**UV disinfection robot: product brief**

**Who and why**
Clinics, care homes and hotels need rooms disinfected between users without tying up staff. We want a self-driving robot that disinfects a room with UV-C light, stop by stop, and returns to its dock.

**Targets**
- 300 a year
- Dose: at least 5 mJ/cm² on surfaces 2 m away, on any side, within 5 minutes of standing
- 2 hours with the lamps lit per charge
- At least 0.6 m/s; wheelchair ramps of 1 in 12; sills of 8 mm
- Turns on the spot within an 800 mm circle
- At most 550 mm wide, 650 mm long, 1,850 mm high and 75 kg
- A remote operator sees the room from at least 1.4 m up, also in the dark

**Loads**
- A sill can put 600 N on one corner of the base
- A hand can strike the stop control with 250 N

**Safety**
- Lamps go out when a person comes near
- One broken lead or dead sensor must leave the lamps off
- Stops short of stair edges; emergency stop to ISO 13850
- Holds itself on a ramp without power, yet one person can free it and push it away

**Must fit**
- Our dock: two sprung poles, 94 and 126 mm above the floor, reaching out 40 mm, 15 A; docking error ±50 mm sideways

**Environment**
- Indoors, 10 to 35 °C, hard floors, wiped with disinfectant, exposed to its own UV

**Service**
- Lamps, battery and a drive wheel are changed on site with the main housing in place

**Making**
- We assemble and test in house. We have a machine shop and regular suppliers for castings, plastics moulding and forming, sheet metal, extrusions, printed parts, springs, rubber, electronics and finishing.

---

## Enough light on the weakest side

A 30 W T8 UV-C tube gives about 100 µW/cm² at 1 m, so about 25 at 2 m. In 300 s one tube delivers 25 × 300 = 7.5 mJ/cm². One visible tube per side therefore meets the dose. I put one on each flank and three each in front and behind, where beds and worktops get most of the time: eight tubes, 240 W.

The tubes stand upright in recesses of a 264 mm column. A flank tube's outer face is 130 mm from the axis and the column's skin 132, so a tall flat surface that touches the column meets the skin above and below the tube first.

## Turning in a narrow room

| Choice | Taken | Set aside | Why it loses |
|---|---|---|---|
| Lamps | 0.9 m tubes | 1.2 m tubes | 526 below + 1,200 + 245 of head = 1,971 mm, over 1,850 |
| Driven axle | near mid-length | at the rear castors | the front corner sweeps 481 mm radius, a 962 mm circle; mid-axle sweeps 336, a 673 mm circle |
| Motor | inside the wheel | gearmotor inboard | 324 mm between tyres less two 110 mm gearmotors leaves 104 for a 160 mm battery |
| Springing | driven wheels only | none | a dip under a driven wheel takes its grip |
| Large covers | formed from sheet | injection moulded | metre-long moulds for 300 robots a year |

Four castors on a 300 × 360 mm pattern keep the column upright at rest.

## Grip over dips and sills

Each wheel carrier slides 10 mm up and down on two 12 mm rods in ball bushes. Its two springs have 2 mm wire, 28 mm mean diameter and 8 coils: 81,500 × 2⁴ / (8 × 28³ × 8) = 0.93 N/mm. Compressed from 160 to 102 mm, each gives 54 N. With the unit's own weight a tyre presses with about 150 N, and still about 131 N at the bottom of its travel.

The robot should weigh about 60 kg, or 590 N, so the castors keep 290 N. To climb an 8 mm sill, two castors of 32.5 mm radius carrying 145 N need 145 × 21.35 / 24.5 = 126 N of push. The tyres can pass about 300 × 0.6 = 180 N.

## Torque at each wheel

- Ramp, at the full 75 kg: 736 × 0.083 × 0.085 / 2 = 2.6 N m. The motor is rated at 5.
- Sill: 126 × 0.085 / 2 = 5.4 N m. The peak is 12.
- Speed: 504°/s on a 170 mm tyre is 0.75 m/s.
- Parking: a 5 N m spring-applied brake on each axle.

The stator is keyed on a fixed axle; the magnets turn with the hub on two 6003 bearings. With 600 N at the tyre and 43 mm to the carrier, the axle's flats see 25.8 N m. Even a 14 mm round with the 7 mm cable bore would take this at about 102 MPa, which suits C45.

A quarter turn of a knob at the rear opens both brakes by Bowden cables and stays there, so the robot can be pushed.

## A stiff stack under a tall column

A 6 mm floor plate, a shelf and a top plate are joined by two sets of four posts. Above stands one 90 mm square extrusion, 982 mm long. Its size comes from what it carries: ballasts on two faces, and pillars for covers and reflectors on all four.

The castor beams are folded hat sections, but the castors sit on the flat ends. With the castor swung outward, 600 N acts 99 mm from the end of the legs: 59,400 N mm / (68 × 6² / 6) = 146 MPa, against 235 for S235.

## Pieces, and what each process asks

| Pieces | Material | Process | Effect on the shape |
|---|---|---|---|
| Floor plate, castor beams | S235, 6 mm | laser; beams folded | inside bends of one thickness |
| Battery tray, keeper, axle cap | S235 | laser; first two folded | flat blanks |
| Battery straps, lamp plates, sensor brackets | DC01 | cut, fold | holes made before plating |
| Shelf, top, foot and neck plates | 6061 | laser, drill, tap | flat |
| Equipment bridge, camera bracket, rear panels | 5052 | laser; first two folded | pressed-in threads in the first two |
| Carriers, guide and rod blocks, switch pod | 6061 | milled | bores and threads along one direction |
| Posts, cover pillars | 6061 | sawn; pillars turned | tapped ends |
| Hub shells and covers | 6061 | turned | each one's seats turned in one chucking |
| Axles | C45 | turned, ground | seats ground between centres |
| Guide rods; springs | hardened shafting; spring steel | cut; coiled | soft core is tapped |
| Spine | 6063 | extruded | wall 6 mm thick where it is tapped |
| Column shells, bay frames, deck, tray, upper band, neck ring | ABS | vacuum formed | draft from 1.2°, round edges |
| Skirt, white band | ABS, 3 mm | bent hot | one thickness, open at the rear |
| Dome, insert, bezel | PC-ABS | moulded | draft, hidden gates |
| Reflectors | 1050 | laser | flat |
| Lenses, insets | acrylic | cut or milled | flat faces |
| Contact strips, contact block | brass, acetal | cut | flat |
| Socket well | PA12 | sintered | one deep cup |
| Skirt blocks; stop sleeves; pod gasket | ABS; acetal; sponge | cut; sawn; cut | constant section |
| Three circuit boards | FR4 | assembled and soldered | flat |

Bought: motors, brakes, bushes, castors, battery, electronics, sensors, tubes, holders, ballasts, bumpers and fan.

Shells and bay frames are fixed at mid-height and slide in slots at both ends, because ABS grows about 395 × 0.00009 × 20 = 0.7 mm each way over 20 °C. UV-proof paint protects them.

## Lamps that fail dark

Nine presence sensors, four in the neck and five in the base, go to a safety relay. Each contact is closed only while its sensor is powered and sees nobody, so a cut lead reads as a person. The relay cuts the lamps twice: by a contactor and by the inverter's remote input. Arming is done from outside the room, with a 60 s wait. First, with the lamps dark, the robot drives to each place where it will stand and turns once round there. The arming passes only when the thermal camera in the head has reported no warm body; a missing picture counts as one.

Stop button, bumpers and four floor sensors stop the drives. The floor sensors look at least 320 mm beyond a trailing castor, and 279 beyond one still swung towards the edge; a stop from 0.75 m/s takes about 195 mm.

## Power and cables

The battery is 25.6 V, 44 Ah: 1,126 Wh. With 80% used at 395 W it lasts 2.3 hours. The dock's poles meet two brass strips, 132 mm long, so a pole 25 mm wide still lies fully on its strip at ±50 mm. The strips are dead until the control board closes their contactor.

Cables run over the battery and rise through a window in the shelf or behind its rear edge. Data climb inside the spine, lamp wiring outside it. Each wheel has one plug and loops of cable that follow the springing. A fan on the service cover blows through the electronics and up past the ballasts to the neck slots.

## Building it, and getting back in

Castor beams, spring units, battery tray and lower electronics go on the floor plate. The bonded skirt is lowered over them. Shelf, electronics, scanner tray and upper band follow, then the spine with lamp holders and camera. The deck is lowered over these, and dome, column covers and tubes come next. The wheels then rise from below through notches in the floor plate, and the battery comes last.

For service, tubes twist out. The battery slides out behind a door, after two plugs and two thumb screws. A wheel drops out after the battery is drawn, its plug and release cable are parted and four cap screws undone, with the base on 150 mm blocks. Off loose blocks it could tip onto whoever works below, so before release they must become a stand that lifts the robot, is clamped to its floor plate and has feet reaching out beyond the base. How it lifts, where it clamps and how far its feet reach have to be worked out.

## Check against the brief

| Target | Verdict |
|---|---|
| 300 a year | processes chosen for it; not costed |
| Dose | 7.5 mJ/cm² on the flanks, estimated; to be tested |
| 2 h lit | 2.3 h estimated; to be tested |
| 0.6 m/s | met, 0.75 |
| Ramp, driving and parked | torque met: 2.6 N m needed, 5 available; a hard stop there and the wheels' reach at its foot are still to be worked out |
| 8 mm sill | 126 N needed, about 180 of grip; to be tested |
| 800 mm circle | met, 673; a base grown to 550 × 650 mm with the same corners sweeps 2 × (√(148² + 218²) + 127) = 781 |
| Size | met: 484 × 564 × 1,666 mm; the base must still grow, to 550 × 650 at most |
| 75 kg | about 60 estimated; to be weighed |
| Camera | height met, 1,567 mm; it looks forward only, so the robot turns for the rest; sight in the dark to be tested |
| 600 N on a corner | beam holds, to be worked out again for castors further out; met by the castor: 600 / 9.81 = 61.2 kg, which one rated 50 kg would miss, so these are rated 70 kg (687 N) |
| 250 N on the stop button | on a 3 mm ABS deck; to be tested |
| People, failed leads, stairs, ISO 13850 | circuits provided, and a search for people lying still, whose view of the floor near the robot has to be worked out; to be tested |
| Pushing by hand | release provided; to be tested |
| Dock | met: heights match, poles up to 32 mm wide stay on the strips at ±50 mm, their 40 mm reach passes the bumper, which stands 16 mm ahead of the strips, and the contactor takes 40 A |
| 10 to 35 °C, disinfectant, UV | to be tested |
| Service | met for lamps and battery, housing in place; missed for a drive wheel until the clamped stand exists |

Weak spots that must be settled before release:
- The robot is tall and narrow. The sprung wheels push up with 300 N, which helps it over. About trailing front castors, (590 × 0.155 − 300 × 0.135) / 1.5 = 34 N at 1.5 m height starts to tip it forwards; sideways, 290 × 0.15 / 1.5 = 29 N does. The castors must stand further out, and as they already swing close to the skirt, the base must grow with them, within the brief's size and turning circle. That gains at most 43 mm at each end and 33 at each side, so whether the push it then withstands is enough, a hard stop on the ramp, and the driven wheels' reach at the ramp's foot have to be worked out and tested.
- Passive infrared sensors see movement, not a person lying still. Checking and arming from outside remain necessary. The thermal camera's search is there for such a person; whether it finds a sleeper under blankets, or in a room at 35 °C where skin is hardly warmer than the walls, has to be tested. The camera looks level, so someone on the floor close to the robot lies below its picture. How near it sees the floor, and whether the views from the other stops cover the rest, has to be worked out before release.

Two changes required before release are not in the model yet: it still has the smaller base, with the castors in their present places, and it lacks the clamped stand.

Weak spots I accept:
- The flanks get a third of the front's light.
- The battery weighs 11 kg and is lifted out by hand.

design.py (build123d, millimetres) builds the pieces and their assembly, and ends with product, the parts list, where each made piece names the folder of its shop programs. Its other words: bodies: what moves as one, the first standing still; joins: how the copies of a body hold; joints: a tree, each at 0 in the pose drawn; holds_by: the pair that keeps a setting, or hand, or load; stops: copies that meet at the end of a range; couples: gears, screws, belts and cables; rolls: how it runs on the floor; springs: their two ends; cables: drawn only; order: each copy with the way it comes from, and how far; show: about six seconds of the product at work; along: threaded on before the wire is fixed; yearly: how many are made in a year; spec: the ratings, loads, sizes and flows of such a product; drives: what moves each axis. Part 1 of 4:

FILE: design.py
"""Autonomous UV-C disinfection robot: two sprung hub wheels and four castors carry a column of eight tubes and a camera head."""

import math
from functools import cache

from build123d import *


# The front is -y. Covers are drawn about the column's axis, with their heights measured from the floor.
UP = (Align.CENTER, Align.CENTER, Align.MIN)
DOWN = (Align.CENTER, Align.CENTER, Align.MAX)
SIDES = (1, -1)
CORNERS = ((1, -1), (-1, -1), (1, 1), (-1, 1))
CLEAR = {3: 3.4, 4: 4.5, 5: 5.5, 6: 6.6, 8: 9}  # clearance holes, ISO 273 medium
CORE = {3: 2.5, 4: 3.3, 5: 4.2, 6: 5, 8: 6.8}  # tap drills
SINK = {4: 9, 6: 13.5}  # countersinks for ISO 10642
PITCH = {3: 0.5, 4: 0.7, 5: 0.8, 6: 1, 8: 1.25}
BRASS_HOLE = {3: 4, 4: 5}  # for heat-set inserts
LEAD_IN, PRESS, BOND = 0.5, 0.02, 0.2  # chamfer at mouths; a press seat under size; play round bonded sensors

# Base covers
BASE_W, BASE_L, BASE_R = 450, 530, 110
WALL, FORM_R = 3, 4  # covers, and the edge radius of the formed ones
SKIRT_Z, SKIRT_TOP = 32, 160
SKIRT_IN = WALL + 0.1  # behind the white band and its glue
SKIRT_X, SKIRT_Y = BASE_W / 2 - SKIRT_IN, BASE_L / 2 - SKIRT_IN  # its outer faces
SKIRT_SEAM = 1  # at the rear
BUMPER_LEAD, STRIP_LEAD_Y, LEAD_HOLE = (20, 62), 75, 5  # holes for leads
CHEEK_Y, CHEEK_TOP = (-152, 90), 230  # the skirt rises behind the side insets
ARCH_Y, ARCH_Z, ARCH_SLOPE = (-100, 56), 70, 22
TRIM_Y, TRIM_H, TRIM_T = (-100, 24), 14, 8
BUMPER_H, BUMPER_T, BUMPER_ENDS = 40, 20, (-104, 62)
BAND_Z, BAND_TOP, BAND_STEP_Z, BAND_REAR_Z, BAND_REAR_TOP = 141, 250, 240, 101, 337
BAND_STEP_Y, BAND_RISE_Y = (-30, -7), (99, 136)
BAND_TAIL = ((19, BAND_Z), (51, 74), (59, 78), (49, BAND_REAR_Z))
INSET_Y, INSET_Z, INSET_RIM, SIDE_LENS_Y, INSET_GAP = (-146, 80), 197, 7, 42, 0.3
SIDE_LIGHT_AT, SIDE_LIGHT_WINDOW = (61, 213), (28, 16)
STRIP_Z, STRIP_H, STRIP_T, STRIP_ENDS = 87, 12, 6, (112, 60)  # rear light strips: their ends in x and y
LENS_L, LENS_H, LENS_T, LENS_Z, LENS_PROUD, LENS_GAP = 164, 22, 15, 247, 3, 0.5
LENS_POCKET, LENS_SCREW_X, LENS_THREAD = (138, 14, 11), 76, 7
CONTACT_L, CONTACT_H, CONTACT_T, CONTACT_Z, CONTACT_STUD_X = 132, 18, 2, (94, 126), 50
BLOCK_Z = sum(CONTACT_Z) / 2
BLOCK_L, BLOCK_H, BLOCK_T = 148, 2 * (BAND_Z - BLOCK_Z), 2  # the white band stands on its upper edge

# Battery door, rear panel and service cover, one over the other
DOOR_W, DOOR_SILL, SERVICE_W, SERVICE_TOP = 172, 88, 180, 436  # the openings behind them
PANEL_W, PANEL_T, PANEL_R, PANEL_SCREW_X = 216, 1.5, 8, 99
DOOR_Z, PANEL_Z, SERVICE_Z = (80, 238), (240, 312), (338, 450)
DOOR_SCREWS, PANEL_SCREWS, SERVICE_SCREWS = ([(s * PANEL_SCREW_X, z) for z in rows for s in SIDES] for rows in ((125, 220), (254, 298), (356, 430)))
RIVET_NUT_D, RIVET_NUT_HEAD = 6, 0.8
# A well in the rear panel keeps the isolator with its key, the brake release and the charging socket behind the panel's face
WELL, WELL_Z, WELL_R, WELL_DEPTH, WELL_PITCH, WELL_EAR, WELL_EAR_T = (96, 50), 275, 8, 28, 31, 10, 4
ISOLATOR_AT, RELEASE_AT, SOCKET_AT = ((k * WELL_PITCH, WELL_Z) for k in (1, 0, -1))
WELL_SCREWS = [(x * WELL_PITCH, WELL_Z + z * (WELL[1] + WELL_EAR) / 2) for x, z in CORNERS]

# Scanner slot and deck
NEST = WALL + 0.5  # tray and upper band stand inside the white band
TRAY_Z, SLOT_Z, SLOT_TOP, UPPER_TOP, TRAY_DRAFT = 232, 258, 308, 346, 2
CORE_W, CORE_Y, CORE_R, CORE_DRAFT = 360, (-135, 235), 50, 5  # the slot's back wall
HATCH_W, HATCH_Y, HATCH_R = 300, (-112, 208), 25  # opening through tray and upper band
TRAY_SCREWS = [(x * 161, y) for y in (-60, 160) for x in SIDES]
SCANNER_Y, SCANNER_D, SCANNER_H, SCANNER_HOLE = -196, 70, 44, 74
PILOT_AT, PILOT_D = (39, 247.5), 8
EYE_Z, DEPTH_EYES, DEPTH_EYE_D = 326, (-28, 9, 29), 11
SONAR_X, REAR_SONAR_X, SONAR_D = 100, 72, 14
LOW_PIR_X, LOW_PIR_Y, LOW_PIR_BODY = 68, 40, (16, 24)  # presence sensors under all four banks of tubes: two in front, one each side, one behind
DEPTH_SIZE, DEPTH_Y, DEPTH_SCREW_X = (90, 25, 25), -241.5, 22.5
TRAY_GAP = 212  # the tray is open behind the rear panel
DROP_EYES, DROP_TILT, DROP_HOLE = ((144, -234, -70), (46, 247, 50)), 45, 14  # right front and rear: x, y, and degrees from +x
DROP_D, DROP_L, DROP_NUT = 12, 26, (14, 4)  # M12 x 1
SEAT_W, SEAT_T, SEAT_FOOT, SEAT_ARM, SEAT_HOLE, SEAT_SCREWS = 22, 2, 18, 28, 17, ((-10, 6), (-10, -6))
DECK_RIM_Z, DECK_Z, DECK_OVER, DECK_DRAFT, BEVEL_W, BEVEL_H = 338, 470, 1.2, 1.2, 8, 14
DECK_SCREWS = [(x * 131, y * 139) for x, y in CORNERS]
DECK_HOLE = 268  # under the flare; the deck lifts over lamp holders and head
ANTENNA_AT, ANTENNA_HOLE, ANTENNA_FOOT = (169, 70), 16, 28  # M16 bulkhead
STOP_AT, STOP_HOLE = (-110, 198), 22.3  # 22 mm panel device
POD_AT, POD_W, POD_L, POD_H, BUTTON_PITCH, BUTTON_HOLE = (55, 192), 34, 80, 20, 28, 16.2  # 16 mm panel devices
POD_R, POD_BEVEL = 8, 2
GASKET_T, GASKET_SQUEEZED = 1.5, 1  # closed-cell EPDM sponge under the pod
POD_Z = DECK_Z + GASKET_SQUEEZED
POD_SCREW_Y, POD_SINK, POD_FLOOR, POD_WINDOW = 33, 6.5, 4, (53, 25)
BUTTONS, POD_SCREWS = ([(POD_AT[0], POD_AT[1] - s * y) for s in SIDES] for y in (BUTTON_PITCH / 2, POD_SCREW_Y))

# Column
COLUMN_R, SEAM_Z, SHELL_SEAM = 132, 1486, 0.5
FOOT_GAP, HEAD_GAP, SHELL_SLIP = 2, 1.5, 1.5  # the shells are located at mid-height and grow 0.7 each way when warm
SEAL_W, SEAL_H = 4, 3  # white sponge under the flare
FLARE_H, FLARE_R = 14, 18
TUBE_D, TUBE_L, TUBE_Z, PIN_PITCH, PIN_D, PIN_L = 26, 894.6, 973, 12.7, 2.4, 7  # T8 with G13 caps, IEC 60081
BAY_TUBE_Y, BAY_TUBE_PITCH, SIDE_TUBE_X = 92, 44, 117
HOLDER_W, HOLDER_T, HOLDER_REACH, HOLDER_GAP, HOLDER_SCREW, HOLDER_PEG = 22, 8, 30, 0.5, 14, 4
HOLDER_Z = TUBE_L / 2 + HOLDER_GAP  # from the tubes' middle to the holders' faces
RECESS_X, RECESS_W, RECESS_L, RECESS_DRAFT = 98, 44, 938, 13  # its floor
VENT_Z, VENT_H, VENT_X = 1471.5, 11, 62
FRAME_T, FRAME_W, FRAME_L, FRAME_R = 2.5, 158, 942, 32
WING_W, WING_L, WING_Z, WING_SLOPE, WING_R = 186, 385, 1016, 12, 9
BAY_Y, BAY_W, BAY_L, BAY_R, BAY_DRAFT = 72.5, 125, 923, 20, 3  # its floor
OPENING, OPENING_R = ((108.7, 452), (113.3, 462), (121.5, 468)), 8.5  # corner of the shells' openings behind the frames, in y and z
HOLDER_SLOT = (27, 12)
MIRROR_T, MIRROR_L, BAY_MIRROR_W, SIDE_MIRROR_W = 0.8, 880, 118, 36
SHELL_SCREW_Z = (TUBE_Z - 395, TUBE_Z, TUBE_Z + 395)  # behind the tubes
SPOT_D, SPOT_DEPTH = 20, 0.4  # the shells' seats on the pillars, cut in one set-up with the seams
SHELL_SEAT_X = RECESS_X - WALL + SPOT_DEPTH
PILLAR_AF, PILLAR_NECK, PILLAR_THREAD, NECK_PLAY, COVER_PLAY = 14, 8, 9, 0.4, 0.2  # shells and frames float on the pillars' necks

# Head
DOME_Z, DOME_TOP, DOME_DRAFT = SEAM_Z + HEAD_GAP, 1665, 1
RIB_W, RIB_H = 6, 1.05  # inside the dome
SPRUE_HOLE = 6  # in the dome's crown: the sprue is drilled out, so no scar lifts the insert
INSERT_W, INSERT_T, INSERT_SUNK = 144, 2, 1
EYE_RING_R, EYE_RING_H = 71, 1.5  # raised round the camera
DIMPLE_AT, DIMPLE_FLOOR, DIMPLE_DEPTH, DIMPLE_SLOPE = (-45, 23), (18, 6), 1.2, 20  # beside the camera: degrees from +x, and up from the ball's middle
CAMERA_Y, CAMERA_Z, BALL_R, FACE_R = -68, 1567, 60, 38
BEZEL_R, BEZEL_T, BEZEL_Y, BEZEL_DRAFT, BEZEL_GAP = 63.5, 2, -60, 1, 1  # its radius holds at BEZEL_Y
DOME_SCREWS, DOME_SCREW_Z = (40, 140), 1493  # degrees from +x, at the rear
NECK_R, NECK_Z, NECK_TOP, NECK_DRAFT = 128.5, 1458, 1501, 1.2
PIR_ANGLES, PIR_D = (45, 135, 225, 315), 8
NECK_VENTS, NECK_VENT_D = [a + b for a in (0, 180) for b in range(-24, 25, 8)], 8
NECK_PCD, NECK_HOLE, NECK_HOLE_Y = 150, 32, 36
NECK_SCREWS = [(x * NECK_PCD / 2 * math.sqrt(0.5), y * NECK_PCD / 2 * math.sqrt(0.5)) for x, y in CORNERS]

# Blocks inside the skirt, screwed to the floor plate from below
SIDE_BLOCK_Y, END_BLOCK_X, SKIRT_BLOCK, SKIRT_PLAY = (-127, 120), 55, (30, 12, 12), 0.5
TENON_W = 16  # through the skirt, behind the bumpers

# Frame
FLOOR_Z, FLOOR_T = 38, 6
FLOOR_TOP = FLOOR_Z + FLOOR_T
POST_D, POST_L, POST_THREAD = 16, 206, 14
SHELF_Z, SHELF_T, SHELF_W, SHELF_Y, SHELF_R = FLOOR_TOP + POST_L, 5, 380, (-234, 196), 75
SHELF_TOP = SHELF_Z + SHELF_T
WINDOW_Y, WINDOW_L, WINDOW_W, CHASE_Y = 4, 210, 26, 202  # cables and air pass through the shelf's window, and behind its rear edge
TOP_Z, TOP_T, TOP_W, TOP_L = SHELF_TOP + POST_L, 6, 296, 304
AIR_SLOT, AIR_SLOT_X = (70, 24), 111  # in the top plate, under the ballasts
LOWER_POSTS = [(x * 112, y * 95) for x, y in CORNERS]
UPPER_POSTS = [(x * 137, y * 90) for x, y in CORNERS]
CASTOR_X, CASTOR_Y, CASTOR_D, CASTOR_W, CASTOR_H, CASTOR_TRAIL, CASTOR_ROOM = 150, 180, 65, 24, 85, 25, 60
CASTOR_PLATE, CASTOR_T, CASTOR_HOLES = 60, 2.5, 48
BEAM_L, BEAM_W, BEAM_T, BEAM_LEG_L, BEAM_FOOT, BEAM_SCREW = 364, 92, 6, 152, 66, (55, 59)
BEAM_TOP = CASTOR_H + BEAM_T
FLOOR_WINDOW = (60, 180)
WHEEL_ROOM, LEAD_NOTCH_X, LEAD_NOTCH_W = 4, 90, 24  # each wheel drops out through the floor plate with its brake, axle, cap and cable
BATTERY, BATTERY_Y, BATTERY_PLAY = (160, 310, 135), 29, 1.5  # it slides out over the rear castor beam
BATTERY_TOP, BATTERY_ENDS = BEAM_TOP + BATTERY[2], (BATTERY_Y - BATTERY[1] / 2, BATTERY_Y + BATTERY[1] / 2)
TRAY_T, TRAY_L, TRAY_H = 3, 216, BEAM_TOP - FLOOR_TOP
STRAP_W, STRAP_T, STRAP_Y, STRAP_FOOT, STRAP_SCREW_X = 30, 2, 55, 103, 95
STRAP_Z = FLOOR_TOP + TRAY_T
STRAP_REACH, STRAP_H = BATTERY[0] / 2 + BATTERY_PLAY + STRAP_T, BATTERY_TOP + BATTERY_PLAY + STRAP_T - STRAP_Z
PAD, PAD_X, PAD_Z, PAD_SQUEEZED = (40, 28, 3), 35, BEAM_TOP + 21, 2
KEEPER_W, KEEPER_H, KEEPER_T, KEEPER_FOOT, KEEPER_SCREW = 120, 36, 3, 28, (40, 17)
KEEPER_Y = BATTERY_ENDS[1] + PAD_SQUEEZED
CLIP_Z, CLIP_REACH, MOTOR_CABLE = 200, 9, 5  # each wheel's plug is clipped to the front strap
PLUG_D, PLUG_L, PLUG_Y = 14, 48, -STRAP_Y - 10
EARTH_AT, TOOTH_T = (-75, -95), 0.9
BRIDGE_W, BRIDGE_Y, BRIDGE_H, BRIDGE_T, BRIDGE_FOOT, BRIDGE_SCREW = 216, (28, 194), 90, 2, 128, (120, 68)
CLINCH_D = 5.4
BRIDGE_MID, BRIDGE_TOP = sum(BRIDGE_Y) / 2, SHELF_TOP + BRIDGE_H
SCANNER_SCREWS = [(x * 20, SCANNER_Y + y * 20) for x, y in CORNERS]

# Hub wheel; along its own axis, from the tyre's middle outward
WHEEL_D, TYRE_W, TRACK, AXLE_Y = 170, 46, 370, -20
AXLE_Z = WHEEL_D / 2
RIM_D, LIP_D, RIM_W, HUB_FLOOR, HUB_FACE, HUB_CAP = 140, 146, 36, 17, 21, 30.5
BEARING_BORE, BEARING_D, BEARING_W, BEARING_LIP, LIP_RELIEF = 17, 35, 10, 29, 0.3  # 6003
BEARING_SEAT, JOURNAL_D = BEARING_D - PRESS, BEARING_BORE - PRESS / 2  # N7 for the turning rings; the fixed ones slide on g6
WAVE_T = 0.6  # a wave washer behind the inner bearing takes up the lengths' scatter
TYRE_STRETCH = 4
BOSS_D, COVER_T, SPIGOT_H, INNER_BEARING = 44, 4, 2, -20
MAGNET_D, MAGNET_W, STATOR_D, STATOR_W, WINDING_W, STATOR_SLOTS, POLES = 124, 24, 110, 22, 30, 18, 20
AIR_GAP, MAGNET_T, MAGNET_GAP = 0.6, 2, 2.5  # the rest of the rotor's ring is back iron
STATOR_TOOTH, STATOR_SLOT_R, STATOR_SLOT_CORNER = 8, (37, 52), 1  # teeth with parallel flanks; root and top of the slots
GLUE_GAP, HUB_PCD, HUB_SCREWS, HUB_THREAD = 0.04, 132, 6, 10
AXLE_END, FLAT_END, FLATS, AXLE_D, COLLAR_D, SEAT_D, SEAT_Z = -76, -33, 14, 16.9, 22, 20, -1
STATOR_SEAT = SEAT_D + 2 * PRESS  # s6
AXLE_BORE, LEAD_Z, LEAD_D, SLEEVE_L = 7, -5.5, 6, 8
WEB_R, WEB_TOP, WEB_HOLE_R = (18, 31), 7, 24  # the phase leads pass through the stator's web to its outer side, away from the encoder ring
KEY_W, KEY_L, KEY_Z, KEY_DEPTH = 5, 12, 8, 3
HALL, HALL_ANGLES = (1.5, 4, 3), (20, 80, 140)  # in every third slot's mouth: 120 electrical degrees apart
BRAKE_D, BRAKE_COIL, BRAKE_PLATES, BRAKE_GAP, BRAKE_PCD = 84, 10, (3, 3.5, 2), 0.1, 76  # armature, disc and end plate
LEVER_R, LEVER_W, LEVER_T, LEVER_Z, LEVER_TURN, SHEATH_X = 63, 10, 3, -3.5, 10, 30  # the brake's hand release: 11 of cable at about 25 N
DRIVE_D, DRIVE_SQUARE, DRIVE_Z, DRIVE_BORE = 38, 30, (-31, -24), 19  # the cover's square, which turns the brake disc

# Springing
TRAVEL, ROD_PITCH = 10, 80
CARRIER_W, CARRIER_L, CARRIER_Z, CARRIER_SLOT, SQUEEZE = 32, 112, (-53, 17), 17, 0.2  # drawn with its cap upward, and fitted turned over
GUIDE_X = TRACK / 2 + FLAT_END - BRAKE_COIL - CARRIER_W / 2
CAP_L, CAP_T, CAP_SCREWS, CAP_THREAD = 44, 10, (18, 32), 12  # its screws are tightened crosswise to 4 N m
GUIDE_W, GUIDE_T, GUIDE_SEAT, GUIDE_SCREW_Y = 30, 10, 5, 18
ROD_BLOCK, ROD_BLOCK_SCREW = (-14, 24), (8, 16)  # from the rod, away from the axle
ROD_D, ROD_SEAT, BUSH_D, BUSH_L = 12, 12.05, 21, 30  # hardened h6 shafting in LM12UU ball bushes
BUSH_SPAN, BUSH_RING, BUSH_ROOT = 23, 1.3, 20
STOP_D, STOP_T, STOP_SLEEVE = 25, 4, (20, 13)
ROD_Z = FLOOR_TOP + GUIDE_T - GUIDE_SEAT
ROD_L = SHELF_Z - GUIDE_T + GUIDE_SEAT - ROD_Z
SPRING_D, SPRING_WIRE, SPRING_COILS, SPRING_FREE = 30, 2, 8, 160
SPRING_Z = AXLE_Z - CARRIER_Z[0]
SPRING_L = SHELF_Z - GUIDE_T - SPRING_Z
STOP_SLEEVE_L = SPRING_L - TRAVEL - STOP_T

# Spine
FOOT_D, FOOT_T, FOOT_PCD, DOWEL_D, DOWEL_PLAY, CABLE_HOLE = 190, 12, 160, 6, 0.05, 50
FOOT_Z = TOP_Z + TOP_T
FOOT_SCREWS = [(FOOT_PCD / 2 * math.cos(math.radians(a)), FOOT_PCD / 2 * math.sin(math.radians(a))) for a in range(30, 360, 60)]
DOWELS = [(s * FOOT_PCD / 2, 0) for s in SIDES]
DOWEL_SLOT = (9, 6.3)  # in the top plate the first dowel stands in a reamed hole, and the second in a slot that points at it
FEED_AT, FEED_D = (60, 20), 10  # lamp feeds rise outside the spine
FEEDS = [(x * FEED_AT[0], y * FEED_AT[1]) for x, y in CORNERS]
LAMP_PLATE_T, LAMP_TAB_H, SIDE_TAB_W, BAY_TAB_W = 3, 52, 30, 116
SPINE_W, SPINE_WALL, SPINE_RIB, SPINE_PORT, SPINE_THREAD = 90, 3, (14, 6), 36, 20
SPINE_Z = FOOT_Z + FOOT_T + LAMP_PLATE_T
SPINE_L = 2 * (TUBE_Z - SPINE_Z)
SPINE_PORTS = [(x * SPINE_PORT, y * SPINE_PORT) for x, y in CORNERS]
NECK_PLATE_D, NECK_PLATE_T, NECK_PLATE_Z = 180, 6, SPINE_Z + SPINE_L + LAMP_PLATE_T
BALLAST, BALLAST_Z = (250, 30, 28), (TUBE_Z - 215, TUBE_Z + 215)
BRACKET_W, BRACKET_T, BRACKET_FOOT, BRACKET_TOP = 126, 2, 104, 1620
CAMERA_BASE_R, CAMERA_BACK, CAMERA_SCREW_R, CAMERA_PORT = 50, 74, 40, 24
BRACKET_Y = CAMERA_Y + CAMERA_BACK + BEZEL_T  # the front of its upright
BEZEL_GATE, GATE_RELIEF_D = (0, BRACKET_Y, CAMERA_Z - 24), 8  # the scar of the bezel's gate stands in a hole of the bracket

# Boards and bought units
BATTERY_VOLTS, RAIL_VOLTS = 25.6, 24
BOARD_T, BOARD_CORNER, BOARD_HOLE, PILLAR_L, PILLAR_D = 1.6, 3, 3.2, 12, 4.2
CONTROL_BOARD, CONTROL_Y, HEAD_BOARD, HEAD_BOARD_Y, BOARD_HOLE_IN = (160, 90), 80, (96, 44), 80, 5
CONTROL_Z, HEAD_BOARD_Z = BRIDGE_TOP - BRIDGE_T + PILLAR_L, NECK_TOP + PILLAR_L
CONTROL_PLUGS = {**{name: (x, -37) for name, x in {"left lights": -64, "dock": -52, "front sonar": -37, "driver": -22, "head": -8, "front lights": 6, "pilot": 19, "remote": 32, "supply": 46, "right lights": 62}.items()},
                 **{name: (x, 37) for name, x in {"speaker": -62, "fan": -48, "battery": -32, "computer": -14, "rear sonar": 6, "safety": 28, "inlet": 48, "button": 62}.items()}}
HEAD_PLUGS = {"base": (-26, 15), "safety": (0, 15), "camera": (26, 15), **{f"presence {k + 1}": (x, -15) for k, x in enumerate((27, -27, -9, 9))}}
LIGHT_PLUG = (40, 3.5)
EAR, EAR_T, TERMINAL, NUT_H, LUG_T = 12, 2, (9, 9, 6), 3.2, 0.8
CONTACTOR_X, SAFETY_PITCH = 104, (12, 18)
SAFETY_TERMINALS = (("left brake", "board", "presence", "supply", "front floor", "inverter"), ("front edge", "driver", "stop", "reset", "right brake", "front presence"),
                    ("drives", "rear floor", "rear edge", "lamps", "rear presence", "side presence"))
UNITS = {  # size, place, and the terminals on top
    "Motor driver": ((130, 60, 32), Pos(0, -CASTOR_Y, BEAM_TOP), {"left": (-50, 15), "power": (-22, 15), "bus": (0, 15), "enable": (22, 15), "right": (50, 15)}),
    **{name: ((36, 32, 48), Pos(x * CONTACTOR_X, y * CASTOR_Y, BEAM_TOP) * Rot(0, 0, 90 * y), {"in": (12, 6 * x * y), "coil": (0, -9 * x * y), "out": (-12, 6 * x * y)})
       for name, x, y in (("Drive contactor", -1, 1), ("Lamp contactor", 1, 1), ("Dock contactor", -1, -1))},
    **{name: ((28, 16, 16), Pos(s * CASTOR_X, CASTOR_Y, BEAM_TOP) * Rot(0, 0, 90), {"in": (9, 0), "out": (-9, 0)}) for name, s in (("Drive resistor", -1), ("Lamp resistor", 1))},
    "Computer": ((150, 100, 42), Pos(0, 130, SHELF_TOP), {"power": (-60, 42), "network": (-36, 42), "board": (-14, 42), "scanner": (20, 42), "depth": (36, 42)}),
    "Converter": ((56, 44, 26), Pos(-50, 52, SHELF_TOP), {"in": (-18, 10), "router": (-5, 10), "computer": (8, 10), "remote": (21, 10)}),
    "Rail converter": ((56, 44, 26), Pos(50, 52, SHELF_TOP), {"remote": (-21, 10), "in": (-8, 10), "board": (5, 10), "safety": (18, 10)}),
    "Inverter": ((160, 95, 55), Pos(0, -61, SHELF_TOP), {"in": (68, -30), "remote": (52, -30), "out": (-68, -30)}),
    "Fuse block": ((76, 56, 30), Pos(-52, 162, BRIDGE_TOP), {"minus": (-30, -15), "charger": (-10, -15), "plus": (10, -15), "lamps": (30, -15),
                                                              "drives": (-30, 15), "dock": (-10, 15), "converter": (10, 15), "rail": (30, 15)}),
    "Safety relay": ((76, 56, 30), Pos(52, 162, BRIDGE_TOP), {name: ((k - 2.5) * SAFETY_PITCH[0], (row - 1) * SAFETY_PITCH[1]) for row, names in enumerate(SAFETY_TERMINALS) for k, name in enumerate(names)}),
    "Router": ((90, 56, 22), Pos(0, 118, TOP_Z) * Rot(180, 0, 0), {"camera": (0, 16), "power": (-34, 16), "network": (-20, -16), "antenna": (34, -16)}),
    "Lamp terminals": ((80, 36, 24), Pos(0, -112, TOP_Z) * Rot(180, 0, 0), {"in": (-8, 8), "earth": (-32, 8), **{f"ballast {k + 1}": (x, -8) for k, x in enumerate((12, 28, -28, -12))}}),
    "Charge diode": ((40, 24, 16), Pos(-91, 69, TOP_Z) * Rot(180, 0, -45), {"in": (-12, 0), "out": (12, 0)}),
}
FAN_AT, FAN_S, FAN_T, FAN_HOLES, FILTER_T, SPEAKER_AT, SPEAKER_D = (-40, 392), 80, 25, 71.5, 3, (46, 392), 40  # x and z on the service cover
ISOLATOR_S, ISOLATOR_L, SOCKET_BACK = (36, 36), 38, 16
RELEASE_BUSH, RELEASE_HOUSING, RELEASE_DRUM, RELEASE_TURN = 10, (24, 34, 18), (14, 15), 90
RELEASE_WIRES, RELEASE_STROKE = (8.5, 13), 11  # the right and the left wire, behind the bush
PANEL_Y = BASE_L / 2 + RIVET_NUT_HEAD  # its inner face
WELL_FLOOR = WALL - WELL_DEPTH  # from that face


def tan(degrees):
    return math.tan(math.radians(degrees))


def plan(z, inset=0):
    """The base's outline at height z, drawn in by inset."""
    with BuildSketch(Plane.XY.offset(z)) as sketch:
        RectangleRounded(BASE_W - 2 * inset, BASE_L - 2 * inset, BASE_R - inset)
    return sketch.sketch


def ring(z, inset, wall):
    """A wall that follows the base's outline."""
    return plan(z, inset) - plan(z, inset + wall)


def between(low, high):
    """Middle and length of a span."""
    return (low + high) / 2, high - low


def radial(angle, radius, z):
    """A place on the column whose z points outward."""
    return Rot(0, 0, angle) * Pos(radius, 0, z) * Rot(0, 90, 0)


# ---------------------------------------------------------------- base covers


def mortises(places):
    """For the tenons of the skirt blocks, at these places along a wall."""
    with BuildSketch() as sketch:
        with Locations(*[(along, FLOOR_TOP + SKIRT_BLOCK[2] / 2) for along in places]):
            Rectangle(TENON_W + BOND, SKIRT_BLOCK[2] + BOND)
    return sketch.sketch


def make_skirt():
    """ABS sheet, bent hot round the base."""
    with BuildPart() as skirt:
        extrude(ring(SKIRT_Z, SKIRT_IN, WALL), amount=CHEEK_TOP - SKIRT_Z)
        with BuildSketch(Plane.YZ):
            with Locations((0, SKIRT_Z)):
                Rectangle(BASE_L, SKIRT_TOP - SKIRT_Z, align=(Align.CENTER, Align.MIN))
            with Locations((CHEEK_Y[0], SKIRT_Z)):
                Rectangle(CHEEK_Y[1] - CHEEK_Y[0], CHEEK_TOP - SKIRT_Z, align=Align.MIN)
            Polygon((ARCH_Y[0], SKIRT_Z), (ARCH_Y[1], SKIRT_Z), (ARCH_Y[1] - ARCH_SLOPE, ARCH_Z), (ARCH_Y[0] + ARCH_SLOPE, ARCH_Z), align=None, mode=Mode.SUBTRACT)
            with Locations(SIDE_LIGHT_AT):
                RectangleRounded(*SIDE_LIGHT_WINDOW, 3, mode=Mode.SUBTRACT)
            with Locations((STRIP_LEAD_Y, STRIP_Z + STRIP_H / 2)):
                Circle(LEAD_HOLE / 2, mode=Mode.SUBTRACT)
            add(mortises(SIDE_BLOCK_Y), mode=Mode.SUBTRACT)
        extrude(amount=BASE_W, both=True, mode=Mode.INTERSECT)
        extrude(Plane.XZ * mortises([s * END_BLOCK_X for s in SIDES]), amount=BASE_L, both=True, mode=Mode.SUBTRACT)
        with BuildSketch(Plane.XZ):
            Rectangle(SKIRT_SEAM, 2 * SKIRT_TOP)
            with Locations((0, DOOR_SILL)):
                Rectangle(DOOR_W, SKIRT_TOP, align=(Align.CENTER, Align.MIN))
            with Locations(*DOOR_SCREWS[:2]):  # these rivet nuts also set the white band's height
                Circle(RIVET_NUT_D / 2 + BOND)
        extrude(amount=-BASE_L, mode=Mode.SUBTRACT)
        with BuildSketch(Plane.XZ):
            with Locations(*[(s * CONTACT_STUD_X, z) for s in SIDES for z in CONTACT_Z]):
                Circle(CLEAR[4] / 2)
        extrude(amount=BASE_L, mode=Mode.SUBTRACT)
        with Locations(Location((BUMPER_LEAD[0], 0, BUMPER_LEAD[1]), (90, 0, 0))):
            Cylinder(LEAD_HOLE / 2, BASE_L, mode=Mode.SUBTRACT)
    return skirt.part


def make_skirt_block():
    """Located by its tenon and solvent-bonded inside the skirt; it takes a brass insert from below."""
    with BuildPart() as block:
        with BuildSketch():
            RectangleRounded(*SKIRT_BLOCK[:2], 1.5)
            Rectangle(TENON_W, SKIRT_BLOCK[1] / 2 + WALL - BOND, align=(Align.CENTER, Align.MIN))
            Circle(BRASS_HOLE[4] / 2, mode=Mode.SUBTRACT)
        extrude(amount=SKIRT_BLOCK[2])
    return block.part


def skirt_blocks():
    inside = WALL + SKIRT_BLOCK[1] / 2
    sides = [Pos(s * (SKIRT_X - inside), y, FLOOR_TOP) * Rot(0, 0, -90 * s) for s in SIDES for y in SIDE_BLOCK_Y]
    return sides + [Pos(x * END_BLOCK_X, y * (SKIRT_Y - inside), FLOOR_TOP) * Rot(0, 0, 90 - 90 * y) for x, y in CORNERS]


def inset_window():
    """The window in the band's side that holds inset and lens, in y and z."""
    high, low = BAND_TOP - INSET_RIM, BAND_STEP_Z - INSET_RIM
    with BuildSketch() as window:
        Polygon((INSET_Y[0], INSET_Z), (INSET_Y[1], INSET_Z), (INSET_Y[1], low), (BAND_STEP_Y[1] - 2, low), (BAND_STEP_Y[0] - 2, high), (INSET_Y[0], high), align=None)
    return window.sketch


def make_white_band():
    """ABS sheet, bent hot; low in front of the scanner slot, and up to the deck behind it."""
    end = BASE_L / 2 + 1
    with BuildPart() as band:
        extrude(ring(SKIRT_Z, 0, WALL), amount=BAND_REAR_TOP - SKIRT_Z)
        with BuildSketch(Plane.YZ):
            Polygon((-end, BAND_Z), *BAND_TAIL, (end, BAND_REAR_Z), (end, BAND_REAR_TOP), (BAND_RISE_Y[1], BAND_REAR_TOP), (BAND_RISE_Y[0], BAND_STEP_Z),
                    (BAND_STEP_Y[1], BAND_STEP_Z), (BAND_STEP_Y[0], BAND_TOP), (-end, BAND_TOP), align=None)
            add(inset_window(), mode=Mode.SUBTRACT)
        extrude(amount=BASE_W, both=True, mode=Mode.INTERSECT)
        with Locations((0, -BASE_L / 2, LENS_Z - LENS_GAP)):
            Box(LENS_L + 2 * LENS_GAP, 4 * WALL, LENS_H, align=UP, mode=Mode.SUBTRACT)
        with BuildSketch(Plane.XZ):
            Rectangle(DOOR_W, 2 * DECK_Z)
            with Locations(*DOOR_SCREWS, *PANEL_SCREWS):
                Circle(RIVET_NUT_D / 2)
        extrude(amount=-BASE_L, mode=Mode.SUBTRACT)
    return band.part


def side_pane(start, end):
    with BuildPart() as pane:
        with BuildSketch():
            add(inset_window())
            with Locations((start, INSET_Z)):
                Rectangle(end - start, BAND_TOP - INSET_Z, align=Align.MIN, mode=Mode.INTERSECT)
            offset(amount=-INSET_GAP)
        extrude(amount=WALL)
    return pane.part


def make_side_inset():
    return side_pane(INSET_Y[0], SIDE_LENS_Y)


def make_side_lens():
    return side_pane(SIDE_LENS_Y, INSET_Y[1])


def make_light_lens():
    """Frosted bar, open behind (+z) for the light board."""
    with BuildPart() as lens:
        with BuildSketch():
            RectangleRounded(LENS_L, LENS_H, 4)
        extrude(amount=-LENS_T)
        with BuildSketch():
            RectangleRounded(*LENS_POCKET[:2], 3.5)
        extrude(amount=-LENS_POCKET[2], mode=Mode.SUBTRACT)
    return blind_taps(lens.part, [Pos(x, y) for x, y in LIGHT_BOARD_HOLES], 3, LENS_THREAD)


def make_contact_block():
    with BuildPart() as block:
        with BuildSketch():
            RectangleRounded(BLOCK_L, BLOCK_H, 5)
            with GridLocations(2 * CONTACT_STUD_X, CONTACT_Z[1] - CONTACT_Z[0], 2, 2):
                Circle(CLEAR[4] / 2, mode=Mode.SUBTRACT)
        extrude(amount=BLOCK_T)
    return block.part


def make_contact_strip():
    with BuildPart() as strip:
        with BuildSketch():
            RectangleRounded(CONTACT_L, CONTACT_H, 3)
            with GridLocations(2 * CONTACT_STUD_X, 0, 2, 1):
                Circle(4 / 2, mode=Mode.SUBTRACT)  # for flush clinch studs
        extrude(amount=CONTACT_T)
    return strip.part


def bumper(end_y, keep):
    """A rubber contact edge round one end of the skirt."""
    with BuildPart() as edge:
        extrude(plan(SKIRT_Z, SKIRT_IN - BUMPER_T), amount=BUMPER_H)
        fillet(edge.edges().group_by(Axis.Z)[-1], BUMPER_T - 2)
        fillet(edge.edges().group_by(Axis.Z)[0], 5)
        extrude(plan(SKIRT_Z, SKIRT_IN), amount=BUMPER_H, mode=Mode.SUBTRACT)
        split(bisect_by=Plane.XZ.offset(-end_y), keep=keep)
    return edge.part


def make_front_bumper():
    return bumper(BUMPER_ENDS[0], Keep.TOP)


def make_rear_bumper():
    return bumper(BUMPER_ENDS[1], Keep.BOTTOM)


def make_arch_trim():
    with BuildPart() as trim:
        with BuildSketch():
            SlotOverall(TRIM_Y[1] - TRIM_Y[0], TRIM_H)
        extrude(amount=TRIM_T)
        fillet(trim.edges().group_by(Axis.Z)[-1], 4)
    return trim.part


def make_light_strip():
    """Flexible LED strip round a rear corner, about its middle height."""
    with BuildPart() as strip:
        extrude(ring(-STRIP_H / 2, SKIRT_IN - STRIP_T, STRIP_T), amount=STRIP_H)
        with Locations(STRIP_ENDS):
            Box(BASE_W, BASE_L, STRIP_H, align=(Align.MIN, Align.MIN, Align.CENTER), mode=Mode.INTERSECT)
    return strip.part


def hatch(z):
    """Opening and screw holes that tray and upper band share."""
    middle, length = between(*HATCH_Y)
    with BuildSketch(Plane.XY.offset(z)) as sketch:
        with Locations((0, middle)):
            RectangleRounded(HATCH_W, length, HATCH_R)
        with Locations(*TRAY_SCREWS):
            Circle(CLEAR[4] / 2)
    return sketch.sketch


def tray_form(inset=0, past=0):
    """The scanner tray's outside, drawn in by inset: lip, floor of the slot and core. past: how far the lip runs on."""
    middle, length = between(*CORE_Y)
    shrunk = inset * tan(45 - CORE_DRAFT / 2)
    with BuildPart() as form:
        extrude(plan(TRAY_Z - past, NEST + inset - past * tan(TRAY_DRAFT)), amount=SLOT_Z - inset - TRAY_Z + past, taper=TRAY_DRAFT)
        fillet(form.edges().group_by(Axis.Z)[-1], FORM_R + 2 - inset)
        with BuildSketch(Plane.XY.offset(SLOT_Z - inset)):
            with Locations((0, middle)):
                RectangleRounded(CORE_W - 2 * shrunk, length - 2 * shrunk, CORE_R - shrunk)
        extrude(amount=SLOT_TOP - SLOT_Z, taper=CORE_DRAFT)
        fillet(form.edges().group_by(Axis.Z)[-1], FORM_R + 2 - inset)
        floor = form.faces().filter_by(Plane.XY).sort_by(Axis.Z)[1]
        fillet(floor.inner_wires()[0].edges(), FORM_R + inset)
    return form.part


def hollowed(form):
    """A vacuum-formed shell: its form less the same form one wall further in."""
    return form() - form(WALL, 1)


def lens_notch():
    with BuildSketch(Plane.XY.offset(LENS_Z)) as sketch:
        with Locations((0, -BASE_L / 2)):
            RectangleRounded(LENS_L + 2, 2 * (LENS_T + 5), 4.5)
    return sketch.sketch


def pilot_place():
    return Pos(BASE_W / 2 - NEST - (PILOT_AT[1] - TRAY_Z) * tan(TRAY_DRAFT), *PILOT_AT) * Rot(0, 90 - TRAY_DRAFT, 0)


def make_scanner_tray():
    with BuildPart() as tray:
        add(hollowed(tray_form))
        extrude(hatch(SLOT_TOP), amount=-2 * WALL, mode=Mode.SUBTRACT)
        extrude(lens_notch(), amount=LENS_H, mode=Mode.SUBTRACT)
        with Locations((0, SCANNER_Y, SLOT_Z)):
            Hole(SCANNER_HOLE / 2, 2 * WALL)
        with Locations(pilot_place()):
            Hole((PILOT_D + BOND) / 2, 2 * WALL)
        with Locations((0, sum(HATCH_Y) / 2, 0)):
            Box(TRAY_GAP, BASE_L, DECK_Z, align=(Align.CENTER, Align.MIN, Align.MIN), mode=Mode.SUBTRACT)
    return tray.part


def upper_band_form(inset=0, past=0):
    """The outside of the black band over the slot; its floor is the slot's ceiling."""
    with BuildPart() as form:
        extrude(-plan(UPPER_TOP + past, NEST + inset - past * tan(TRAY_DRAFT)).face(), amount=UPPER_TOP + past - SLOT_TOP - inset, taper=TRAY_DRAFT)
        fillet(form.edges().group_by(Axis.Z)[0], FORM_R + 2 - inset)
    return form.part


def eye_place(x, across=BASE_L):
    """On the outside of the upper band's front wall, z pointing out."""
    return Pos(x, -across / 2 + NEST + (UPPER_TOP - EYE_Z) * tan(TRAY_DRAFT), EYE_Z) * Rot(90 + TRAY_DRAFT, 0, 0)


def sonar_places():
    return [eye_place(s * SONAR_X) for s in SIDES] + [Rot(0, 0, 180) * eye_place(-s * REAR_SONAR_X) for s in SIDES]


def low_pir_places():
    sides = [Rot(0, 0, s * 90) * eye_place(s * LOW_PIR_Y, BASE_W) for s in SIDES]
    return [*(eye_place(s * LOW_PIR_X) for s in SIDES), *sides, Rot(0, 0, 180) * eye_place(0)]


def drop_eyes():
    """Where each floor sensor's beam passes the middle of the slot's ceiling, with x the way it looks."""
    return [Pos(s * x, y, SLOT_TOP + WALL / 2) * Rot(0, 0, 90 + s * (turn - 90)) for x, y, turn in DROP_EYES for s in SIDES]


SEAT_AXIS = Pos(0, 0, SEAT_T / 2) * Rot(0, -DROP_TILT, 0) * Pos(SEAT_HOLE, 0)  # the sensor in its bracket, looking along -z


def drop_seats():
    reach = SEAT_AXIS.position.X + (SEAT_AXIS.position.Z + WALL / 2) * tan(DROP_TILT)
    return [eye * Pos(-reach, 0, WALL / 2) for eye in drop_eyes()]


def seat_screws():
    return [seat * Pos(x, y) for seat in drop_seats() for x, y in SEAT_SCREWS]


def make_upper_band():
    with BuildPart() as band:
        add(hollowed(upper_band_form))
        extrude(hatch(SLOT_TOP), amount=2 * WALL, mode=Mode.SUBTRACT)
        with Locations(*[(s * DEPTH_SCREW_X, DEPTH_Y, SLOT_TOP + WALL) for s in SIDES], *seat_screws()):
            Hole(CLEAR[3] / 2, WALL)
        with Locations(*drop_eyes()):
            Hole(DROP_HOLE / 2, WALL)
        with Locations(*[eye_place(x) for x in DEPTH_EYES]):
            Hole(DEPTH_EYE_D / 2, 2 * WALL)
        with Locations(*sonar_places()):
            Hole((SONAR_D + BOND) / 2, 2 * WALL)
        with Locations(*low_pir_places()):
            Hole((PIR_D + BOND) / 2, 2 * WALL)
    return band.part


def deck_form(inset=0, past=0):
    slope = math.degrees(math.atan(BEVEL_W / BEVEL_H))
    shoulder = DECK_Z - BEVEL_H - inset * tan(slope / 2)
    with BuildPart() as form:
        extrude(plan(DECK_RIM_Z - past, inset - DECK_OVER - past * tan(DECK_DRAFT)), amount=shoulder - DECK_RIM_Z + past, taper=DECK_DRAFT)
        extrude(form.faces().sort_by(Axis.Z)[-1], amount=DECK_Z - inset - shoulder, taper=slope)
        fillet(form.edges().filter_by_position(Axis.Z, shoulder - 0.1, shoulder + 0.1) + form.edges().group_by(Axis.Z)[-1], FORM_R + 2 - inset)
    return form.part


def pod_window():
    with BuildSketch() as window:
        with Locations(POD_AT):
            SlotOverall(*POD_WINDOW, rotation=90)
    return window.sketch


def deck_cuts():
    with BuildSketch(Plane.XY.offset(DECK_Z)) as sketch:
        Circle(DECK_HOLE / 2)
        for places, d in ((DECK_SCREWS, CLEAR[4]), ([ANTENNA_AT], ANTENNA_HOLE), ([STOP_AT], STOP_HOLE), (POD_SCREWS, BRASS_HOLE[3])):
            with Locations(*places):
                Circle(d / 2)
        add(pod_window())
    return sketch.sketch


def on_service_cover(points, out=0):
    """Places on the service cover's inner face, which leans with the deck's rear wall; z points out."""
    wall = Pos(0, BASE_L / 2 + DECK_OVER, DECK_RIM_Z) * Rot(DECK_DRAFT, 0, 0)
    return [wall * Pos(x, RIVET_NUT_HEAD + out, z - DECK_RIM_Z) * Rot(90, 0, 0) * Rot(0, 180, 0) for x, z in points]


def make_deck_cover():
    with BuildPart() as deck:
        add(hollowed(deck_form))
        extrude(deck_cuts(), amount=-2 * WALL, mode=Mode.SUBTRACT)
        with Locations((0, BASE_L / 2, SERVICE_TOP)):
            Box(SERVICE_W, 8 * WALL, DECK_Z, align=DOWN, mode=Mode.SUBTRACT)
        with Locations(*on_service_cover(SERVICE_SCREWS)):
            Hole(RIVET_NUT_D / 2, 2 * WALL)
    return deck.part


def make_pod_gasket():
    with BuildPart() as gasket:
        with BuildSketch():
            RectangleRounded(POD_W, POD_L, POD_R)
            SlotOverall(*POD_WINDOW, rotation=90, mode=Mode.SUBTRACT)
            with GridLocations(0, 2 * POD_SCREW_Y, 1, 2):
                Circle(CLEAR[3] / 2, mode=Mode.SUBTRACT)
        extrude(amount=GASKET_T)
    return gasket.part


def make_switch_pod():
    """Raises the reset and power buttons above the deck."""
    with BuildPart() as pod:
        with BuildSketch():
            RectangleRounded(POD_W, POD_L, POD_R)
        extrude(amount=POD_H)
        chamfer(pod.edges().group_by(Axis.Z)[-1], POD_BEVEL)
        with GridLocations(0, BUTTON_PITCH, 1, 2):
            Hole(BUTTON_HOLE / 2)
        with Locations(*[(0, s * POD_SCREW_Y, POD_H) for s in SIDES]):
            CounterBoreHole(CLEAR[3] / 2, POD_SINK / 2, POD_H - POD_FLOOR)
    return pod.part


# ---------------------------------------------------------------- column covers


@cache
def column_form(inset=0, past=0):
    """The column's outside with its foot flare and one side recess, drawn in by inset; past: how far it runs on at both ends."""
    radius, bend, flare_top = COLUMN_R - inset, FLARE_R + inset, DECK_Z + FLARE_H
    foot = COLUMN_R + FLARE_R - math.sqrt(bend**2 - FLARE_H**2)
    depth = COLUMN_R + 10 - RECESS_X + inset
    grow = 2 * inset * tan(45 - RECESS_DRAFT / 2) + 2 * depth * tan(RECESS_DRAFT)
    with BuildPart() as scoop:
        with BuildSketch(Plane((COLUMN_R + 10, 0, 0), (0, -1, 0), (-1, 0, 0))):
            with Locations((0, TUBE_Z)):
                SlotOverall(RECESS_L + grow, RECESS_W + grow, rotation=90)
        extrude(amount=depth, taper=RECESS_DRAFT)
        fillet(scoop.edges().group_by(Axis.X)[0], FORM_R + 1 + inset)
    with BuildPart() as form:
        with BuildSketch(Plane.XZ):
            with BuildLine():
                run_on = [(foot + past, DECK_Z - past)] if past else []
                Polyline((radius, flare_top), (radius, SEAM_Z + past), (0, SEAM_Z + past), (0, DECK_Z - past), *run_on, (foot, DECK_Z))
                RadiusArc((foot, DECK_Z), (radius, flare_top), bend)
            make_face()
        revolve(axis=Axis.Z)
    with BuildPart() as column:
        add(form.part.rotate(Axis.Z, 180))
        add(scoop.part, mode=Mode.SUBTRACT)
        barrel = column.faces().sort_by(SortBy.AREA)[-1]
        fillet(barrel.inner_wires()[0].edges(), FORM_R + 2 - inset)
    return column.part


def holder_slots(tubes):
    """Where the lamp holders pass through the floor of a recess or bay: across, and height."""
    return [((k - (tubes - 1) / 2) * BAY_TUBE_PITCH, TUBE_Z + s * (HOLDER_Z + HOLDER_T / 2)) for s in SIDES for k in range(tubes)]


def shell_screw_holes():
    """The middle pillar locates a cover; the outer ones let it grow."""
    with BuildSketch() as sketch:
        with Locations((0, TUBE_Z)):
            Circle((PILLAR_NECK + NECK_PLAY) / 2)
        with Locations(*[(0, z) for z in SHELL_SCREW_Z[::2]]):
            SlotCenterToCenter(2 * SHELL_SLIP, PILLAR_NECK + NECK_PLAY, rotation=90)
    return sketch.sketch


def floor_cuts(tubes):
    with BuildSketch() as sketch:
        with Locations(*holder_slots(tubes)):
            SlotOverall(*HOLDER_SLOT)
        add(shell_screw_holes())
    return sketch.sketch


def shell_openings():
    """The halves of both lamp bays, seen from +x."""
    corner = [*OPENING, (COLUMN_R + 30, OPENING[-1][1])]
    with BuildSketch() as openings:
        Polygon(*[(y, -z) for y, z in corner], *corner[::-1], align=None)
        fillet(openings.vertices(), OPENING_R)
        mirror(about=Plane.YZ)
    return Pos(0, TUBE_Z) * openings.sketch


def pillar_seats():
    """Spot faces behind the recess's floor, seen from +x."""
    with BuildSketch() as seats:
        with Locations(*[(0, z) for z in SHELL_SCREW_Z]):
            SlotCenterToCenter(2 * SHELL_SLIP, SPOT_D, rotation=90)
    return seats.sketch

def make_column_shell():
    """The +x half; the other is the same piece turned round."""
    with BuildPart() as shell:
        add(column_form())
        add(column_form(WALL), mode=Mode.SUBTRACT)
        split(bisect_by=Plane.YZ.offset(SHELL_SEAM / 2))
        split(bisect_by=Plane.XY.offset(DECK_Z + FOOT_GAP))
        with BuildSketch(Plane.YZ):
            add(shell_openings())
            add(floor_cuts(1))
        extrude(amount=COLUMN_R + 8, mode=Mode.SUBTRACT)
        extrude(Plane.YZ * pillar_seats(), amount=SHELL_SEAT_X, mode=Mode.SUBTRACT)
        with Locations((VENT_X, 0, VENT_Z)):
            Box(COLUMN_R, 2 * COLUMN_R, VENT_H, align=(Align.MIN, Align.CENTER, Align.CENTER), mode=Mode.SUBTRACT)
    return shell.part


def frame_outline():
    with BuildSketch() as sketch:
        with Locations((0, TUBE_Z)):
            RectangleRounded(FRAME_W, FRAME_L, FRAME_R)
        tip, root = (WING_W / 2, WING_L / 2), (FRAME_W / 2, WING_L / 2 + WING_SLOPE)
        Polygon(*[(x * u, WING_Z + y * v) for x, y in ((1, 1), (-1, 1), (-1, -1), (1, -1)) for u, v in (tip, root)[:: x * y]], align=None)
        fillet(sketch.vertices().filter_by(lambda v: abs(v.Y - WING_Z) < WING_L / 2 + WING_SLOPE + 1), WING_R)
    return sketch.sketch


@cache
def bay_form(inset=0):
    """The column as the front bay frame's outer face shapes it, drawn in by inset."""
    depth = COLUMN_R + 10 - BAY_Y + inset
    grow = 2 * inset * tan(45 - BAY_DRAFT / 2) + 2 * depth * tan(BAY_DRAFT)
    with BuildPart() as plug:
        with BuildSketch(Plane((0, -COLUMN_R - 10, 0), (-1, 0, 0), (0, 1, 0))):
            with Locations((0, TUBE_Z)):
                RectangleRounded(BAY_W + grow, BAY_L + grow, BAY_R + grow / 2)
        extrude(amount=depth, taper=BAY_DRAFT)
        fillet(plug.edges().group_by(Axis.Y)[-1], 3 + inset)
    with BuildPart() as form:
        with Locations((0, 0, TUBE_Z)):
            Cylinder(COLUMN_R + FRAME_T + 0.2 - inset, FRAME_L + 60, rotation=(0, 0, 90))
        add(plug.part, mode=Mode.SUBTRACT)
        barrel = form.faces().sort_by(SortBy.AREA)[-1]
        fillet(barrel.inner_wires()[0].edges(), FORM_R - inset)
    return form.part


def make_bay_frame():
    """A tub whose flange lies on the column and covers the shells' edges."""
    with BuildPart() as frame:
        add(bay_form())
        add(bay_form(FRAME_T), mode=Mode.SUBTRACT)
        extrude(Plane.XZ * frame_outline(), amount=COLUMN_R + 10, dir=(0, -1, 0), mode=Mode.INTERSECT)
        extrude(Plane.XZ * floor_cuts(3), amount=COLUMN_R, dir=(0, -1, 0), mode=Mode.SUBTRACT)
    return frame.part


def reflector(width):
    with BuildPart() as sheet:
        with BuildSketch():
            RectangleRounded(width, MIRROR_L, 6)
            with Locations(*[(0, z - TUBE_Z) for z in SHELL_SCREW_Z]):
                Circle(CLEAR[4] / 2, mode=Mode.SUBTRACT)
        extrude(amount=MIRROR_T)
    return sheet.part


def make_bay_reflector():
    return reflector(BAY_MIRROR_W)


def make_side_reflector():
    return reflector(SIDE_MIRROR_W)


# ---------------------------------------------------------------- head covers


DOME_LEAN = math.radians(DOME_DRAFT)
DOME_R = (COLUMN_R * math.cos(DOME_LEAN) - (DOME_TOP - DOME_Z) * math.sin(DOME_LEAN)) / (1 - math.sin(DOME_LEAN))


@cache
def dome_form(inset=0):
    """A ball on a drafted collar, drawn in by inset."""
    centre, radius = DOME_TOP - DOME_R, DOME_R - inset
    with BuildPart() as form:
        with BuildSketch(Plane.YZ):
            with BuildLine():
                arc = CenterArc((0, centre), radius, DOME_DRAFT, 90 - DOME_DRAFT)
                Polyline(arc @ 1, (0, DOME_Z), (COLUMN_R - inset / math.cos(DOME_LEAN), DOME_Z), arc @ 0)
            make_face()
        revolve(axis=Axis.Z)
    return form.part


def insert_band(gap=0):
    """The room of the black insert: over the crown, and round at both ends."""
    with BuildPart() as band:
        with BuildSketch(Plane.XZ):
            with Locations((0, CAMERA_Z + INSERT_W / 2)):
                SlotCenterToCenter(INSERT_W, INSERT_W + 2 * gap, rotation=90)
        extrude(amount=COLUMN_R + 10, both=True)
    return band.part


def camera_cone(radius, length=120, draft=BEZEL_DRAFT):
    """A drafted plug from the dome's inside out to the front."""
    with BuildPart() as cone:
        with Locations(Location((0, BEZEL_Y, CAMERA_Z), (90, 0, 0))):
            Cone(radius, radius + length * tan(draft), length, align=UP, rotation=(0, 0, 90))
    return cone.part


def dome_hollow():
    """The dome's inside, with two crossed ribs that centre it on the neck ring."""
    with BuildPart() as ribs:
        for angle in DOME_SCREWS:
            Box(3 * COLUMN_R, RIB_W, 2 * DOME_TOP + 1, rotation=(0, 0, angle))
        add(dome_form(WALL + RIB_H), mode=Mode.SUBTRACT)
    return dome_form(WALL) - ribs.part


def dimples():
    """Shallow dishes, which slope so little that they draw upward."""
    with BuildPart() as dishes:
        for s in SIDES:
            seat = Pos(0, 0, DOME_TOP - DOME_R) * Rot(0, 0, 90 + s * (DIMPLE_AT[0] - 90)) * Rot(0, 90 - DIMPLE_AT[1], 0) * Pos(0, 0, DOME_R - DIMPLE_DEPTH)
            for rise in (0, 2):
                with BuildSketch(Plane(seat).offset(rise)):
                    SlotOverall(*[size + 2 * rise / tan(DIMPLE_SLOPE) for size in DIMPLE_FLOOR])
            loft()
    return dishes.part


def dome_skin():
    """The dome's outside, with the insert's bed and the dimples."""
    return dome_form() - (insert_band(0.2) - dome_form(INSERT_SUNK)) - dimples()


def dome_screws():
    return [radial(a, COLUMN_R, DOME_SCREW_Z) for a in DOME_SCREWS]


def make_dome():
    with BuildPart() as dome:
        add(dome_skin())
        add(dome_hollow(), mode=Mode.SUBTRACT)
        add(camera_cone(BEZEL_R), mode=Mode.SUBTRACT)
        with Locations(*dome_screws()):
            Hole(CLEAR[3] / 2, 2 * WALL)
        with Locations((0, 0, DOME_TOP)):
            Hole(SPRUE_HOLE / 2, 2 * WALL)
    return dome.part


def eye_ring():
    with BuildPart() as boss:
        add(dome_form(INSERT_SUNK - INSERT_T - EYE_RING_H))
        add(camera_cone(EYE_RING_R, draft=-BEZEL_DRAFT), mode=Mode.INTERSECT)
    return boss.part


def make_top_insert():
    with BuildPart() as insert:
        add(dome_form(INSERT_SUNK - INSERT_T))
        add(eye_ring())
        add(dome_form(INSERT_SUNK - 0.1), mode=Mode.SUBTRACT)
        add(insert_band(), mode=Mode.INTERSECT)
        add(camera_cone(BEZEL_R - BEZEL_T), mode=Mode.SUBTRACT)
    return insert.part


def bezel_form(inset=0, length=180):
    """The bezel's outside from the bracket out to the front, drawn in by inset."""
    radius = BEZEL_R - inset - (BRACKET_Y - inset - BEZEL_Y) * tan(BEZEL_DRAFT)
    with BuildPart() as form:
        with Locations(Location((0, BRACKET_Y - inset, CAMERA_Z), (90, 0, 0))):
            Cone(radius, radius + length * tan(BEZEL_DRAFT), length, align=UP, rotation=(0, 0, 90))
        fillet(form.edges().group_by(Axis.Y)[-1], FORM_R - inset)
    return form.part


def camera_screws():
    """Behind the bracket, with z pointing to the rear."""
    return [Pos(0, BRACKET_Y + BRACKET_T, CAMERA_Z) * Rot(0, a, 0) * Pos(0, 0, CAMERA_SCREW_R) * Rot(-90, 0, 0) for a in (0, 120, 240)]


def camera_port():
    return Location((0, BRACKET_Y + BRACKET_T, CAMERA_Z), (-90, 0, 0))


def make_camera_bezel():
    """A black cup round the camera, held by its screws. It ends behind the dome's wall, so the dome lifts off over it."""
    with BuildPart() as bezel:
        add(bezel_form())
        add(dome_form(WALL + BEZEL_GAP), mode=Mode.INTERSECT)
        add(bezel_form(BEZEL_T), mode=Mode.SUBTRACT)
        for places, d in ((camera_screws(), CLEAR[4]), ([camera_port()], CAMERA_PORT)):
            with Locations(*places):
                Hole(d / 2, BRACKET_T + 2 * BEZEL_T)
    return bezel.part


def neck_form(inset=0, past=0):
    with BuildPart() as form:
        with Locations((0, 0, NECK_Z - past)):
            Cone(NECK_R - inset + past * tan(NECK_DRAFT), NECK_R - inset - (NECK_TOP - inset - NECK_Z) * tan(NECK_DRAFT), NECK_TOP - inset - NECK_Z + past, align=UP)
        fillet(form.edges().group_by(Axis.Z)[-1], FORM_R - inset)
    return form.part


def neck_holes():
    """Place and diameter of each hole in the neck ring's wall."""
    holes = [(radial(a, NECK_R, VENT_Z), PIR_D + BOND) for a in PIR_ANGLES] + [(radial(a, NECK_R, VENT_Z), NECK_VENT_D) for a in NECK_VENTS]
    return holes + [(radial(a, NECK_R, DOME_SCREW_Z), BRASS_HOLE[3]) for a in DOME_SCREWS]


def neck_cuts():
    with BuildSketch(Plane.XY.offset(NECK_TOP)) as sketch:
        with Locations((0, NECK_HOLE_Y)):
            Circle(NECK_HOLE / 2)
        with Locations(*NECK_SCREWS):
            Circle(CLEAR[5] / 2)
    return sketch.sketch


def make_neck_ring():
    """Black cup behind the vent slots; it centres shells and dome, and holds the presence sensors."""
    with BuildPart() as neck:
        add(hollowed(neck_form))
        extrude(neck_cuts(), amount=-2 * WALL, mode=Mode.SUBTRACT)
        for place, d in neck_holes():
            with Locations(place):
                Hole(d / 2, 2 * WALL)
    return neck.part


# ---------------------------------------------------------------- bought units on the outside

FACE_DEPTH = math.sqrt(BALL_R**2 - FACE_R**2)
CAMERA_LENSES = ((18, 0, 15), (-18, 0, 13), (0, -23, 5))  # x, y and radius: daylight, thermal, light sensor


def make_camera():
    """Turret camera that looks along +z from the middle of its ball."""
    with BuildPart() as camera:
        Sphere(BALL_R)
        split(bisect_by=Plane.XY.offset(FACE_DEPTH), keep=Keep.BOTTOM)
        with Locations((0, 0, -CAMERA_BACK)):
            Cone(CAMERA_BASE_R, CAMERA_BASE_R - 3, CAMERA_BACK - 25, align=UP)
            with PolarLocations(CAMERA_SCREW_R, 3, 90):
                Hole(4 / 2, 9)
        with Locations((0, 0, FACE_DEPTH)):
            Hole(FACE_R - 3, 3)
    return camera.part
